**Kick-off: straight connector for 60 mm cable trays**

Contractors fitting out coastal process plants and food factories buy our perforated stainless steel trays and ask for a straight connector to join them end to end. We will sell it as a kit for one side of the joint, so each joint takes two. Plan for 100,000 kits a year.

**What it fits**
- Side rails are 60 mm high and 0.75 to 1.5 mm thick. Inside there is 57 mm of clear height, centred on the rail, with corner radii up to 3 mm.
- Each rail has two rows of lengthwise slots, 12.5 mm above and below mid-height. Slots are 7 mm high and 30 mm long, with 10 mm of metal between them. Row height can be out by 3 mm either way.
- Trays are cut on site at any point, leaving a gap of up to 5 mm.

**Targets**
- Each side holds a lengthwise pull of 1,500 N without slipping or permanent bending.
- The joined run must pass the IEC 61537 load test.
- The joint bonds the trays: under 50 milliohms at 25 A, 50 Hz.
- It covers at most 120 mm of rail length and stands at most 7 mm into the tray. Cables are dragged past it, so nothing may snag them.
- A kit weighs at most 110 g, because fitters carry dozens up ladders.
- One fitter, working from outside the tray, tightens or releases it with one hand tool.
- It survives salt air and washdown, and stays tight under plant vibration.
- Making cost is at most €2.00 a kit, bought parts and packing included.

**Shop and suppliers**
We have roll forming, laser cutting, welding, press brakes, stamping presses and a packing line. Outside firms supply machining, castings, plastic mouldings, galvanising, surface finishing, springs and standard hardware.

# The design

**What the joint has to survive**

Three loads matter. A 1,500 N pull tries to draw the trays apart. Cable weight bends the run in the vertical plane. The bonding current must cross from one rail to the other through stainless steel, which carries a poorly conducting oxide film.

The site adds its own difficulty. A tray may be cut anywhere, so the rail slots fall at random along the joint, and their height varies by 3 mm. The connector has to find an opening every time without drilling.

**Inside the rail or outside**

A plate outside the rail would leave only bolt heads in the tray. It would also leave the site-cut rail ends bare beside the cables. I put the plate inside, where it covers most of each cut end. The price is depth: 2 mm of plate and a 3.75 mm bolt head make 5.75 mm, within the 7 mm allowed.

**Using the full height of the rail**

A flat plate must stay clear of the 3 mm corner radii, so it can be only 57 − 2 × 3 = 51 mm high. At a column of slots that leaves (51 − 36) × 2 = 30 mm² in 2 mm sheet. Going to 3 mm sheet recovers the area, but the kit then weighs about 132 g, over the limit.

Instead, the long edges curl away from the rail through 75 degrees, at 2 mm inside radius and 4 mm outside. The 4 mm curve passes the corner radii, and the plate can be 56 mm high. The section at a slot column rises to about 40 mm². At that column, the stiffness against sagging is about 1.8 times that of the 51 mm flat plate, because the added metal lies farthest from the middle. The lips rise 1.5 mm above the front face.

**Finding an opening after any cut**

Upright slots in the plate cross the lengthwise slots in the rail. An M6 bolt's centre must stay 3 mm from the end of a rail slot, so each 10 mm land blocks 16 mm of length. Two columns 12.5 mm apart could both be blocked. Three columns at that pitch always leave at least one open in each row, which gives two bolts per tray.

An opening isn't enough if the site cut has opened the end of that rail slot, because a slipping bolt would then meet no stop. With a centred 5 mm gap, the first closed slot can begin as far as 2.5 + 30 + 10 = 42.5 mm from the middle, and a bolt in it must sit at 45.5 mm or beyond. A third column at 37.5 mm falls 8 mm short, so a fourth stands at 50 mm. It also passes over a thin sliver at the cut: where less than 50 − 43 − 2.5 = 4.5 mm of metal is left there, it reaches the next slot, behind a full 10 mm land.

So there are sixteen slots, 7 × 18 mm, at 12.5, 25, 37.5 and 50 mm each side of the middle, in two rows 25 mm apart. A bolt can move about 4.1 mm up or down before the corners of its square neck meet the slot's round end, against the 3 mm needed. At that limit the 15 mm head reaches 12.5 + 4.1 + 7.5 = 24.1 mm from mid-height, just where the lip's bend begins. The 0.25 mm fillet under the head meets a sharp slot edge sooner, at about 3.3 mm, and up to there the head sits flat.

The plate is 115 mm long, which leaves 4 mm beyond the last slots.

**One spanner, and a smooth face to the cables**

A hexagon bolt would need a second tool inside the tray and would show its corners to the cables. A domed bolt with a square neck needs neither. The neck is 6.4 mm across flats and about 8.6 mm across its rounded corners, so it enters a 7 mm slot and can't turn there.

The common square-neck bolt to DIN 603 has a neck up to 4.6 mm long. Plate and rail together are only 2.75 to 3.5 mm thick, so that neck could hold the nut off the rail. I choose the short-necked tray bolt, M6 × 12, with a 1.8 mm neck that ends inside the 2 mm plate. On the thinnest rail the nut still seats 0.95 mm clear of the neck. On the thickest, with a 6 mm nut, the bolt stands out 2.5 mm.

**Grip, bonding and staying tight**

The nut is a serrated flange nut, 10 mm across flats. Its saw teeth ride up their ramps when tightened and bite when turned back. They also cut the oxide film on the rail. The 13 mm flange spans the 7 mm rail slot with 3 mm each side. A plain nut would need a separate toothed washer to do the same.

Tightening torque is 9 N·m. I estimate a preload of 4.2 to 6.1 kN, depending on friction. At the low end, with friction of 0.2 between plate and rail, two bolts hold 2 × 4,200 × 0.2 = 1,680 N. At the high end the bolt carries 6,100 / 20.1 = 303 MPa in tension, or an estimated 360 to 420 MPa with the torsion of tightening, against 450 MPa for class A4-70. That 7% margin rests on an estimate, so torque trials on waxed bolts must confirm the 9 N·m.

**Material for salt air**

Galvanised steel would be cheaper, but its zinc would be eaten away in wet contact with stainless trays. Type 304 resists chlorides less well than 316. Plate, bolts and nuts are all stainless steel 316, with A4-70 fasteners. Stainless threads gall, so the bolts are ordered waxed.

**Pressing 100,000 plates a year**

Laser cutting suits small batches. Here the slots alone come to 16 × 44 mm of cut per plate, or about 70 km a year, and the forming would still follow. The €2.00 limit points to one progressive die running on slit coil.

The die sets these rules for the shape:
- There is one sheet thickness throughout, and the lip's inside radius equals it.
- The rib and dimples are shallow, 1.5 mm high with sloping sides, and leave hollows in the back.
- They are formed before the slots are pierced, so forming doesn't distort the slots.
- The strip between a slot's end and the lip's bend is only 2.6 mm, or 1.3 thicknesses, so die trials must show that curling leaves the slots true.
- Corner reliefs 4 mm long and 4.25 mm high stop the lips short of the ends, so plates are parted through flat metal only.
- Neighbouring plates share their reliefs, so one punch stroke shapes both.

The upright rib, 6.5 × 43 mm, stiffens the plate across its height where it bridges the gap between the rails. Two conical dimples sit 87.5 mm apart at mid-height, midway between the outer columns, where the bolt heads clear them. The ends are straight, because notches even 2 mm deep would halve the strip beyond the last slots.

After parting, the plates are tumbled to take off the burr and then passivated. Tumbling matters because the slot edges and the cut edges of the lips face the cables.

**Bought parts**

A kit needs four bolts and four nuts, or 400,000 of each a year. Both are stock types, which saves tooling and leaves certification of the strength class to the fastener maker.

**From the bag to the tray**

1. At the factory, run a nut onto each bolt, teeth toward the head, and bag four sets with one plate.
2. On site, take the nuts off, butt the trays and lay the plate inside with its rib centred over the gap.
3. Push two bolts through each rail from inside, the first in the opening farthest from the gap and the second as far from the first as the openings allow, and seat their necks.
4. Start the nuts outside by hand, align the trays, then tighten slowly to 9 N·m.
5. Fit the second kit opposite and test continuity.

**Check against the brief**

- Rail fit: met. The plate is 56 mm high in 57 mm, and the bolts suit rails from 0.75 to 1.5 mm.
- Row error of 3 mm: met, with 3.3 mm each way before the fillet under the head touches. If the plate rests 0.5 mm off centre in the rail, the bolt's 0.5 mm of play in the 7 mm rail slot makes up for it.
- Any cut, gap to 5 mm: met for seating the bolts and nuts, with a closed slot in reach after every cut. How well the metal at the cut holds is to be tested. The inner nuts' flanges begin about 5.7 mm from the middle, and a centred gap ends at 2.5 mm.
- Length and depth: met, at 115 mm and 5.75 mm.
- Kit mass: not shown to stay within 110 g. As drawn it is about 109 g: 9,099 mm³ of sheet at 8.0 g/cm³ is 73 g, and the bolts and nuts are 36 g. A full 120 mm plate would bring it to about 113 g. The margin of about 1 g must also cover the bag and the sheet's tolerance, and sheet only 0.03 mm too thick would use it up, so the first kits are to be weighed. The coil must be ordered at no more than 2 mm thick, and if kit and bag still exceed 110 g, the plate must lose metal.
- One hand tool from outside: met, with a 10 mm torque spanner.
- Pull of 1,500 N: to be tested. The grip margin is only 12% and rests on assumed friction. Mean stress at a slot column is 1,500 / 40.3 = 37 MPa. The pull also enters at the plate's back, 1.3 mm off that section's centre, which adds 1,500 × 1.3 / 19 = about 100 MPa of bending there. The sheet yields at about 220 MPa, but a rail that isn't held straight would lengthen the lever.
- IEC 61537 load test: to be tested.
- Bonding: to be tested. Even 100 mm of plate at its narrowest section has only 0.00075 × 100 / 40 = 1.9 milliohms, so the contacts decide.
- Snagging, corrosion and vibration: to be tested. The outermost bolt heads reach the plate's ends, which stand 2 mm proud of the rail, and the edges there and on the lips depend on good tumbling. If a dragged cable catches, the ends need a bevel.
- Cost of €2.00: not costed. The single die, coil stock and stock fasteners serve it, but coil, die, pressing, finishing, fasteners and packing must all be priced before release.

Galling also stays a risk. Waxed stainless threads can still gall if they are driven fast. Trials must show that they tighten and release by hand without seizing; otherwise the nuts need an anti-galling coating too.

One danger has to be ruled out before release: the pull is held by friction alone until a bolt slides to the end of its rail slot, and if that end is open or gives way, a loaded tray could drop. The fourth column lets each rail have a bolt in a closed slot. Pull tests must show that the metal left at the cut, which can be as little as 4.5 mm with the gap centred, or 50 − 43 − 5 = 2 mm with all of it on one side of the middle, and the plate's 4 mm strip beyond its last slots hold it. On a 0.75 mm rail, 2 mm of metal would shear at about 2 × 2 × 0.75 × 300 = 900 N, below the pull, so the rib must be centred on the gap; 4.5 mm gives about 2,000 N. A fitter who puts both bolts in a slot opened by the cut loses that stop, so the bag, which isn't in the model yet, must be printed with steps 2 and 3.

design.py (build123d, millimetres) builds the pieces and their assembly, and ends with product, the parts list, where each made piece names the folder of its shop programs. Its other words: bodies: what moves as one, the first standing still; joints: a tree, each at 0 in the pose drawn; stops: copies that meet at the end of a range; order: each copy with the way it comes from, and how far; show: about six seconds of the product at work; stands: false if it is held, hung or bolted down; mounted: what a wall, door or bench holds; part_of: the larger machine; yearly: how many are made in a year; spec: the ratings, loads, sizes and flows of such a product; tools: tool points with their payload.

FILE: design.py
"""Straight connector for cable trays with 60 mm sides: a splice plate, four bolts and four nuts."""
from math import radians, sin, tan

from build123d import *


# Connector plate; its back sits on the 60 mm side rails of two IEC 61537 trays
STAINLESS = "stainless steel 316"
LENGTH, HEIGHT, SHEET = 115, 56, 2
RAIL = 0.75  # the thinnest rail; the bolts take them up to 1.5
FORM_H = 1.5  # rib and dimples stand this far out of the front
LIP_ANGLE, BEND_R = 75, 2  # the long edges curl up to the same height, with no straight leg
SLOT_W, SLOT_L = 7, 18  # for M6 square-neck bolts
COLUMN_PITCH, ROW_PITCH = 12.5, 25  # four columns each side reach a closed rail slot after any cut
RELIEF_W, RELIEF_H, RELIEF_R = 8, 8.5, 3.5  # a little squarer than a circle, to keep its shape through the curl
RIB_W, RIB_L = 6.5, 43
DIMPLE_PITCH, DIMPLE_FOOT, DIMPLE_TIP = 87.5, 5, 2  # midway between the outer columns, clear of the bolt heads
ROOT_R, TIP_R = 0.5, 0.3

LIP = radians(LIP_ANGLE)
BEND_START = HEIGHT / 2 - (BEND_R + SHEET) * sin(LIP)
RIB_R = ((RIB_W / 2) ** 2 + FORM_H**2) / (2 * FORM_H)
SLOTS = {(column, row): (column * COLUMN_PITCH, row * ROW_PITCH / 2)
         for column in (-4, -3, -2, -1, 1, 2, 3, 4) for row in (-1, 1)}

# Stock mushroom-head tray bolt, ISO 261 M6 x 1, ISO 3506 class A4-70, waxed against galling
THREAD, PITCH = 6, 1
TORQUE = 9  # N m, for 4.2 to 6.1 kN of preload: two bolts grip a rail with over 1.6 kN
HEAD_D, HEAD_H, HEAD_RIM, HEAD_EDGE_R = 15, 3.75, 0.7, 0.25
BOLT_L, POINT = 12, 0.6
NECK_W, NECK_L, NECK_R = 6.4, 1.8, 0.5  # ends inside the plate; holds the bolt until its head grips
THREAD_END = NECK_L + 1.5 * PITCH  # ordered with full thread to this far from the head

# Serrated flange nut DIN 6923 M6, for an ISO 272 spanner of 10
NUT_AF, NUT_H, NUT_CHAMFER = 10, 6, 30
NUT_SINK_D = 6.75  # takes in 0.7 of the bolt's run-out, so that the nut runs free onto the thinnest rail
FLANGE_D, FLANGE_RIM, FLANGE_ANGLE = 13, 1.1, 20  # the standard allows a bearing face from 12.2 and a flange to 14.2
TEETH, TOOTH_H, TOOTH_GAP_ANGLE = 40, 0.2, 7.5

BOLTS, BOLT_PITCH, BOLT_AHEAD, BOLT_BELOW = 4, 25.5, 24.8, 34.5
NUT_GAP = 4.5
BOLT_Z = HEAD_D / 2
PLATE_Z = BOLT_Z + BOLT_BELOW
BOLT_YS = [(i - (BOLTS - 1) / 2) * BOLT_PITCH for i in range(BOLTS)]


def embosses():
    """The rib and both dimples, standing on z = 0."""
    with BuildPart() as forms:
        with BuildSketch(Plane.XY.offset(FORM_H - RIB_R)):
            SlotCenterToCenter(RIB_L - RIB_W, 2 * RIB_R, rotation=90)
            split(bisect_by=Plane.YZ)
        revolve(axis=Axis((0, 0, FORM_H - RIB_R), (0, 1, 0)))
        split(bisect_by=Plane.XY)
        with GridLocations(DIMPLE_PITCH, 0, 2, 1):
            Cone(DIMPLE_FOOT / 2, DIMPLE_TIP / 2, FORM_H, align=(Align.CENTER, Align.CENTER, Align.MIN))
    return forms.part


def make_connector_plate():
    forms = embosses()
    with BuildPart() as plate:
        # Web with a curled lip on each long edge
        with BuildSketch(Plane.YZ):
            with BuildLine():
                web = Polyline((BEND_START, SHEET), (0, SHEET), (0, 0), (BEND_START, 0))
                inner = JernArc(web @ 0, (1, 0), BEND_R, LIP_ANGLE)
                outer = JernArc(web @ 1, (1, 0), BEND_R + SHEET, LIP_ANGLE)
                Line(inner @ 1, outer @ 1)
            make_face()
            mirror(about=Plane.YZ)
        extrude(amount=LENGTH / 2, both=True)
        # Rib and dimples
        with Locations((0, 0, SHEET)):
            add(forms)
        add(forms, mode=Mode.SUBTRACT)  # their hollows in the back
        back, floors, front, tips = plate.faces().filter_by(Plane.XY).group_by(Axis.Z)
        fillet(back[0].inner_wires().edges() + front[0].inner_wires().edges(), ROOT_R)
        fillet(floors.edges() + tips.edges(), TIP_R)
        # Slots and corner reliefs
        with BuildSketch():
            with Locations(*SLOTS.values()):
                SlotOverall(SLOT_L, SLOT_W, rotation=90)
            with GridLocations(LENGTH, HEIGHT, 2, 2):
                RectangleRounded(RELIEF_W, RELIEF_H, RELIEF_R)
        extrude(amount=2 * SHEET, mode=Mode.SUBTRACT)
    return plate.part


def make_bolt():
    rim, shank = HEAD_D / 2, THREAD / 2
    with BuildPart() as bolt:
        # Domed head and pointed shank
        with BuildSketch(Plane.XZ) as profile:
            with BuildLine():
                TangentArc((0, HEAD_H), (rim, HEAD_RIM), tangent=(1, 0))
                Polyline((rim, HEAD_RIM), (rim, 0), (shank, 0), (shank, POINT - BOLT_L),
                         (shank - POINT, -BOLT_L), (0, -BOLT_L), (0, HEAD_H))
            make_face()
            fillet(profile.vertices().group_by(Axis.X)[-1], HEAD_EDGE_R)
        revolve(axis=Axis.Z)
        # Square neck that keys in the slot
        with BuildSketch():
            RectangleRounded(NECK_W, NECK_W, NECK_R)
        extrude(amount=-NECK_L)
        bearing_face = bolt.faces().filter_by(Plane.XY).sort_by(Axis.Z)[-1]
        fillet(bearing_face.inner_wires().edges(), HEAD_EDGE_R)
    return bolt.part


def make_flange_nut():
    flat, rim = NUT_AF / 2, FLANGE_D / 2
    with BuildPart() as tooth_gap:
        for radius in (THREAD / 2, rim + TOOTH_H):
            with BuildSketch(Plane.YZ.offset(radius)):
                Polygon((0, 0), (0, TOOTH_H), (radius * tan(radians(TOOTH_GAP_ANGLE)), 0), align=None)
        loft()
    with BuildPart() as nut:
        # Hexagon with chamfered corners
        with BuildSketch():
            RegularPolygon(flat, 6, major_radius=False, rotation=30)
        extrude(amount=NUT_H)
        with BuildSketch(Plane.XZ):
            Polygon((flat, NUT_H), (rim, NUT_H - (rim - flat) * tan(radians(NUT_CHAMFER))), (rim, NUT_H), align=None)
        revolve(axis=Axis.Z, mode=Mode.SUBTRACT)
        # Conical flange
        with BuildSketch(Plane.XZ):
            Polygon((0, 0), (rim, 0), (rim, FLANGE_RIM), (0, FLANGE_RIM + rim * tan(radians(FLANGE_ANGLE))), align=None)
        revolve(axis=Axis.Z)
        # Thread, countersunk at both ends
        with Locations(Plane.XY.offset(NUT_H), -Plane.XY):
            CounterSinkHole(THREAD / 2, NUT_SINK_D / 2, counter_sink_angle=90)
        # Saw teeth: they ride up their ramps when tightened and bite when turned back
        with PolarLocations(0, TEETH):
            add(tooth_gap.part, mode=Mode.SUBTRACT)
    return nut.part


# Fitting: two bolts to each tray, as far apart as the slots allow
SETS = range(1, BOLTS + 1)
USED_SLOTS = [SLOTS[-4, 1], SLOTS[-1, -1], SLOTS[1, -1], SLOTS[4, 1]]
NUT_AT_TIP = (NUT_GAP - BOLT_L) * 360 / PITCH
NUT_OFF = -BOLT_AHEAD * 360 / PITCH
NUT_TIGHT = (NUT_GAP - SHEET - RAIL) * 360 / PITCH  # seated on the thinnest rail, which is no part of the kit


def fitting(n, y, slot):
    """The nut comes off; the loose bolt is lifted to its slot and pushed in, where its neck stops it turning."""
    across, up = slot[0] - y, slot[1] + BOLT_BELOW
    return [
        {"name": f"bolt {n}", "type": "turn-slide", "on": "plate", "moves": f"bolt {n}", "loose": True,
         "at": [BOLT_AHEAD, y + (across + up) / 2, BOLT_Z + (up - across) / 2], "axis": [-1, 0, 0],
         "range": {"turn": [0, 90], "slide": [0, BOLT_AHEAD]}, "after": {f"nut {n}": NUT_OFF, f"bolt {n}.turn": 90}},
        {"name": f"nut {n}", "type": "screw", "on": f"bolt {n}", "moves": f"nut {n}", "comes_out": True,
         "at": [BOLT_AHEAD - NUT_GAP, y, BOLT_Z], "axis": [1, 0, 0], "pitch": PITCH, "range": [NUT_OFF, NUT_TIGHT]},
    ]


if __name__ == "__main__":
    plate, bolt, nut = make_connector_plate(), make_bolt(), make_flange_nut()
    assembly = Compound(children=[
        Location((-SHEET, 0, PLATE_Z), (90, 90, 0)) * plate,  # Connector plate-1
        *[Location((BOLT_AHEAD, y, BOLT_Z), (90, 90, 0)) * bolt for y in BOLT_YS],  # Bolt
        *[Location((BOLT_AHEAD - NUT_GAP, y, BOLT_Z), (90, -90, 0)) * nut for y in BOLT_YS],  # Flange nut
    ])

product = {
    "name": "Cable tray straight connector",
    "yearly": 100000,
    "part_of": "cable tray run",
    "stands": False,
    "mounted": ["Connector plate-1"],  # loose in the kit; the tray's rails hold it once it is bolted on
    "pieces": {
        "Connector plate": {"folder": "connector_plate", "material": STAINLESS, "finish": "stainless steel"},
        "Bolt": {"bought": "mushroom-head cable tray bolt M6 x 12, short square neck, A4-70, waxed",
                 "material": STAINLESS, "finish": "stainless steel", "grams": 6,
                 "threads": [{"male": True, "d": THREAD, "pitch": PITCH, "from": [0, 0, -BOLT_L], "to": [0, 0, -THREAD_END]}]},
        "Flange nut": {"bought": "serrated flange nut DIN 6923 M6, A4-70", "material": STAINLESS, "finish": "stainless steel", "grams": 3,
                       "threads": [{"male": False, "d": THREAD, "pitch": PITCH, "from": [0, 0, 0], "to": [0, 0, NUT_H]}]},
    },
    "bodies": {"plate": ["Connector plate-1"],
               **{f"bolt {n}": [f"Bolt-{n}"] for n in SETS},
               **{f"nut {n}": [f"Flange nut-{n}"] for n in SETS}},
    "joints": [joint for n, y, slot in zip(SETS, BOLT_YS, USED_SLOTS) for joint in fitting(n, y, slot)],
    "stops": [{"joint": f"bolt {n}.slide", "at": BOLT_AHEAD, "between": [f"Bolt-{n}", "Connector plate-1"]} for n in SETS],
    "order": [{"put": ["Connector plate-1"]},
              {"put": [f"Bolt-{n}" for n in SETS], "from": [1, 0, 0], "travel": 20},
              {"put": [f"Flange nut-{n}" for n in SETS], "from": [-1, 0, 0], "travel": 30}],
    "show": [{"move": {f"nut {n}": NUT_OFF for n in SETS}, "seconds": 1.5},
             {"move": {f"bolt {n}.turn": 90 for n in SETS}, "seconds": 1},
             {"move": {f"bolt {n}.slide": BOLT_AHEAD for n in SETS} | {f"nut {n}": NUT_AT_TIP for n in SETS}, "seconds": 1.5},
             {"move": {f"nut {n}": NUT_TIGHT for n in SETS}, "seconds": 2}],
    "spec": {
        "grams": 107.4,
        "mates": [["Connector plate-1", "cable tray side 60"], *[[f"Bolt-{n}", "cable tray slot 7"] for n in SETS],
                  ["Bolt-1", "M6"], ["Flange nut-1", "M6"]],
        "swap": {"pull": [1, 0, 0], "grip": "Connector plate-1", "release": [f"nut {n}" for n in SETS], "live": False, "tools": True},
        "volts": 0, "amps": 25, "hz": 50, "watts_lost": 0.7, "cooling": "AN",  # earth bond only: IEC 61537 test current
        "loads": [{"on": "Connector plate-1", "newtons": 1500, "way": [0, 1, 0]},
                  *[{"joint": f"nut {n}", "newton_metres": TORQUE} for n in SETS]],
    },
}
